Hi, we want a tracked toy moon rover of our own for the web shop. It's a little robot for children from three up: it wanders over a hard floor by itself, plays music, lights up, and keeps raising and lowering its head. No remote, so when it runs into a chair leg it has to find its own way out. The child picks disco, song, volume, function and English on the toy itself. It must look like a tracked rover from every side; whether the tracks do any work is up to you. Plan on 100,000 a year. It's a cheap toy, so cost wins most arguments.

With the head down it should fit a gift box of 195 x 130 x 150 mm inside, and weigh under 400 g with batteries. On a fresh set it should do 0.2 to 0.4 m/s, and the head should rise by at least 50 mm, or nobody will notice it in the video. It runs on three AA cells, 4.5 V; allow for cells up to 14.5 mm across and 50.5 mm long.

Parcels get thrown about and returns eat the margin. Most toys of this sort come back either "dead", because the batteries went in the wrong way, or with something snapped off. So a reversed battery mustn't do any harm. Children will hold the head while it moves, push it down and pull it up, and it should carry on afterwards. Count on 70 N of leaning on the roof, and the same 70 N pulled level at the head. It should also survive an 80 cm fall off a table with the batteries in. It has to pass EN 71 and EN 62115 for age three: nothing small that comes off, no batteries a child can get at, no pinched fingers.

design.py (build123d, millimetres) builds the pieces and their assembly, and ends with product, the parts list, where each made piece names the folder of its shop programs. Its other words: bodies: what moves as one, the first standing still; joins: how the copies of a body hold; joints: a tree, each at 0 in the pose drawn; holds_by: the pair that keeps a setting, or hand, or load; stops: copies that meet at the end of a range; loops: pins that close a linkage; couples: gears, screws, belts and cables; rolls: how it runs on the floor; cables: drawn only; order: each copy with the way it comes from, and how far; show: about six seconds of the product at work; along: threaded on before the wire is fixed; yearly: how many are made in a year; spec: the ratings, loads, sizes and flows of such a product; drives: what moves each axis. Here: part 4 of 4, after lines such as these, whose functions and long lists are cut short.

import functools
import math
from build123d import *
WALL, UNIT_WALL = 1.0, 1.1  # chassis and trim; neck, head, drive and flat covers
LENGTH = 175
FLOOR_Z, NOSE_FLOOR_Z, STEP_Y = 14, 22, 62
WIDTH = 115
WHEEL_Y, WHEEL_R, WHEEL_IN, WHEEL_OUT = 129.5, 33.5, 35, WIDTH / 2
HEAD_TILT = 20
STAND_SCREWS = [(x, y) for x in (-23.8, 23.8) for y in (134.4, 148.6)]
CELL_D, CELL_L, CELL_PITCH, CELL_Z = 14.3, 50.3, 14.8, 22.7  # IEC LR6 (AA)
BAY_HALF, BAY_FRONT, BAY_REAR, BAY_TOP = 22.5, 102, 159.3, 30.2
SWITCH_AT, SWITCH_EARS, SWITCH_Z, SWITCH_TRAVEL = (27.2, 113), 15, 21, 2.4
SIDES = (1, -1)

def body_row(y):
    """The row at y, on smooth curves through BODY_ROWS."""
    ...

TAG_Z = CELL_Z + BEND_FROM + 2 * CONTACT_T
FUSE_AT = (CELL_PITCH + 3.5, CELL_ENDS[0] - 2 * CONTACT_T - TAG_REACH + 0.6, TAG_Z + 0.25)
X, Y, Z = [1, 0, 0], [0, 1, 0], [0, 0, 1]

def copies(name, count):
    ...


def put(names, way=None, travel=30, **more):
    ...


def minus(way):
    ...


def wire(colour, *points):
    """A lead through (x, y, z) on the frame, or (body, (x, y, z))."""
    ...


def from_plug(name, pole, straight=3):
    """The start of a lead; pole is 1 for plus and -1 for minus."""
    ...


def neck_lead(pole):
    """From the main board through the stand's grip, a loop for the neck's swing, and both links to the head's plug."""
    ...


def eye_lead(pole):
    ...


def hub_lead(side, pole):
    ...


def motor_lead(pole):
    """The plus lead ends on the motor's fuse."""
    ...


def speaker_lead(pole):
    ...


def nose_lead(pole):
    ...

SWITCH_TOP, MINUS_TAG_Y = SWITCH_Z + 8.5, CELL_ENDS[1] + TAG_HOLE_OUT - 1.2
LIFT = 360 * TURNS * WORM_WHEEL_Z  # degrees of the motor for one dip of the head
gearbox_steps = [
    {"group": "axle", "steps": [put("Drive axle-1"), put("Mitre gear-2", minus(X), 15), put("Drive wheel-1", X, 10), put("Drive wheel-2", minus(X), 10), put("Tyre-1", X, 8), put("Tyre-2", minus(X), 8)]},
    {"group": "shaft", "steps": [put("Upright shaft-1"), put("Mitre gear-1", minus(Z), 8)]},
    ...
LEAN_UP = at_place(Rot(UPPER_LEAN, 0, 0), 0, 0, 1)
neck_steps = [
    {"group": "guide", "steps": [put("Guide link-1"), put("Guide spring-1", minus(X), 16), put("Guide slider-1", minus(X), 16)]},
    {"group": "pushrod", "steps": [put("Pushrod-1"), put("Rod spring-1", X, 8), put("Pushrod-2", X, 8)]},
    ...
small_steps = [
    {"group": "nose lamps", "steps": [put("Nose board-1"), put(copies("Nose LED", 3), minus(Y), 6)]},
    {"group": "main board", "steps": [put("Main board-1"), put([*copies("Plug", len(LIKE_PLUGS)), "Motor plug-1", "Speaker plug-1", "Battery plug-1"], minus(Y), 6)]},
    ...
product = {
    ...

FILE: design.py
    # Supply: 3 AA cells, 4.5 V, through the 0.9 A PTC fuse and the slide switch, which cuts everything, to the main board's battery plug; Q6 and Q7 block reversed cells.
    # The way back is the black lead, the rear tag and the coil spring that presses on the last cell.
    # Motor: 0.3 A running, one way, switched by Q2 through the motor plug; stalled it draws 1 A and trips the 0.4 A PTC on its terminal. Speaker: 8 ohm, from Q1 by the speaker plug.
    # Lamps: 2 eye, 3 nose and 2 hub LEDs, from the sound chip U1 by their plugs, the eyes also by the head's. Keys: five carbon pills over combs, on inputs of U1.
    # Each load has its own colour of lead.
    "cables": [
        wire("red", (FUSE_AT[0] + 2.5, FUSE_AT[1] + 3.4, FUSE_AT[2] + 0.25), (FUSE_AT[0] + 3, FUSE_AT[1] + 7, FUSE_AT[2] + 2.5),
             (SWITCH_AT[0] - 2, SWITCH_AT[1] - 1.5, SWITCH_TOP + 6), (SWITCH_AT[0], SWITCH_AT[1], SWITCH_TOP + 2.5), (*SWITCH_AT, SWITCH_TOP)),
        wire("red", *from_plug("battery", 1, 28), (17, 121, 41), (SWITCH_AT[0] - 3, SWITCH_AT[1] + 4, SWITCH_TOP + 7), (SWITCH_AT[0], SWITCH_AT[1] + 3, SWITCH_TOP + 2.5), (SWITCH_AT[0], SWITCH_AT[1] + 3, SWITCH_TOP)),
        wire("black", *from_plug("battery", -1, 1.5), (8, 154.5, 38), (-6, 155, 36), (-CELL_PITCH + 1.5, 158, TAG_Z + 4.5), (-CELL_PITCH, MINUS_TAG_Y, TAG_Z + 2.5), (-CELL_PITCH, MINUS_TAG_Y, TAG_Z)),
        *[wire(colour if pole > 0 else "black", *lead) for pole in SIDES for colour, lead in (
            ("brown", motor_lead(pole)), ("yellow", speaker_lead(pole)), ("green", nose_lead(pole)), ("blue", neck_lead(pole)), ("blue", eye_lead(pole)), ("white", hub_lead(1, pole)), ("white", hub_lead(-1, pole)))],
    ],
    "order": [
        *gearbox_steps, *neck_steps, *small_steps,
        put("Chassis-1"),
        put("Nose window-1", path=[[0, 3.4, 0], [0, 0, 30]]), put("@nose lamps", Z, 30),
        put("@front bridge", minus(Z), 24), put("@rear bridge", minus(Z), 24), put("@minus tag", minus(Z), 24), put("Tag contact-1", minus(Z), 24), put("Fuse-1", Z, 6),
        put(copies("Contact cover", 2), Z, 50),
        put("Speaker-1", Z, 40), put("Speaker strap-1", Z, 40), put(copies("Strap screw", 2), Z, 40),
        put(["Switch-1", "Switch slider-1"], Z, 62), put(copies("Switch screw", 2), Z, 62),
        put("Hub LED-1", path=[[-10, 0, 0], [0, 0, 35]]), put("Hub LED-2", path=[[10, 0, 0], [0, 0, 35]]),
        put("@keypad", path=[[0, -4, 0], [0, 0, 50]]), put("@main board", Z, 50),
        put("Rear axle-1", X, 95), put("Rear wheel-1", X, 25), put("Rear wheel-2", minus(X), 25), put("Axle cap-1", X, 10), put("Axle cap-2", minus(X), 10), put("Hub lens-1", X, 10), put("Hub lens-2", minus(X), 10),
        put("@gearbox", Z, 70), put(copies("Foot screw", 2), Z, 50),
        put("@neck", Z, 70), put(copies("Stand screw", len(STAND_SCREWS)), Z, 55), put("Rod pin-1", minus(X), 25),
        put("@body", Z, 135), put(copies("Shell screw", 4), minus(Z), 70),
        # The neck's leads are plugged into the finished head
        put("@head", LEAN_UP, 22), put("Pivot pin-2", minus(X), 26),
        put("Left track-1", X, 30), put("Right track-1", minus(X), 30), put(copies("Pod screw", 6)[:3], X, 28), put(copies("Pod screw", 6)[3:], minus(X), 28),
        *[put(f"{name}-{k}", way, 10) for name in ("Pod plate", "Front sprocket", "Rear sprocket") for k, way in ((1, X), (2, minus(X)))],
        put(copies("Cell", 3), minus(Z), 20), put("Door washer-1", minus(Z), 6),
        put("Battery door-1", turn={"at": [0, BAY_FRONT - 0.5, FLOOR_Z + WALL + 0.7], "axis": X, "angle": -12}, path=[[0, 4, -0.85], [0, 0, -10]]), put("Door screw-1", minus(Z), 10),
    ],
    "show": [{"light": True, "seconds": 0.5}, {"move": {"head tilt": -HEAD_TILT}, "seconds": 0.6}, {"move": {"motor": LIFT}, "seconds": 4.2, "steady": True},
             {"move": {"turntable": 180, "head tilt": 0}, "seconds": 1}],
    "spec": {"size": [WIDTH, LENGTH, None], "grams": 300, "volts": 4.5,
             "loads": [{"on": "Body shell-1", "newtons": 70, "way": minus(Z), "at": [20, WHEEL_Y, body_row(WHEEL_Y)[4]]}]},  # a child leans on it
}
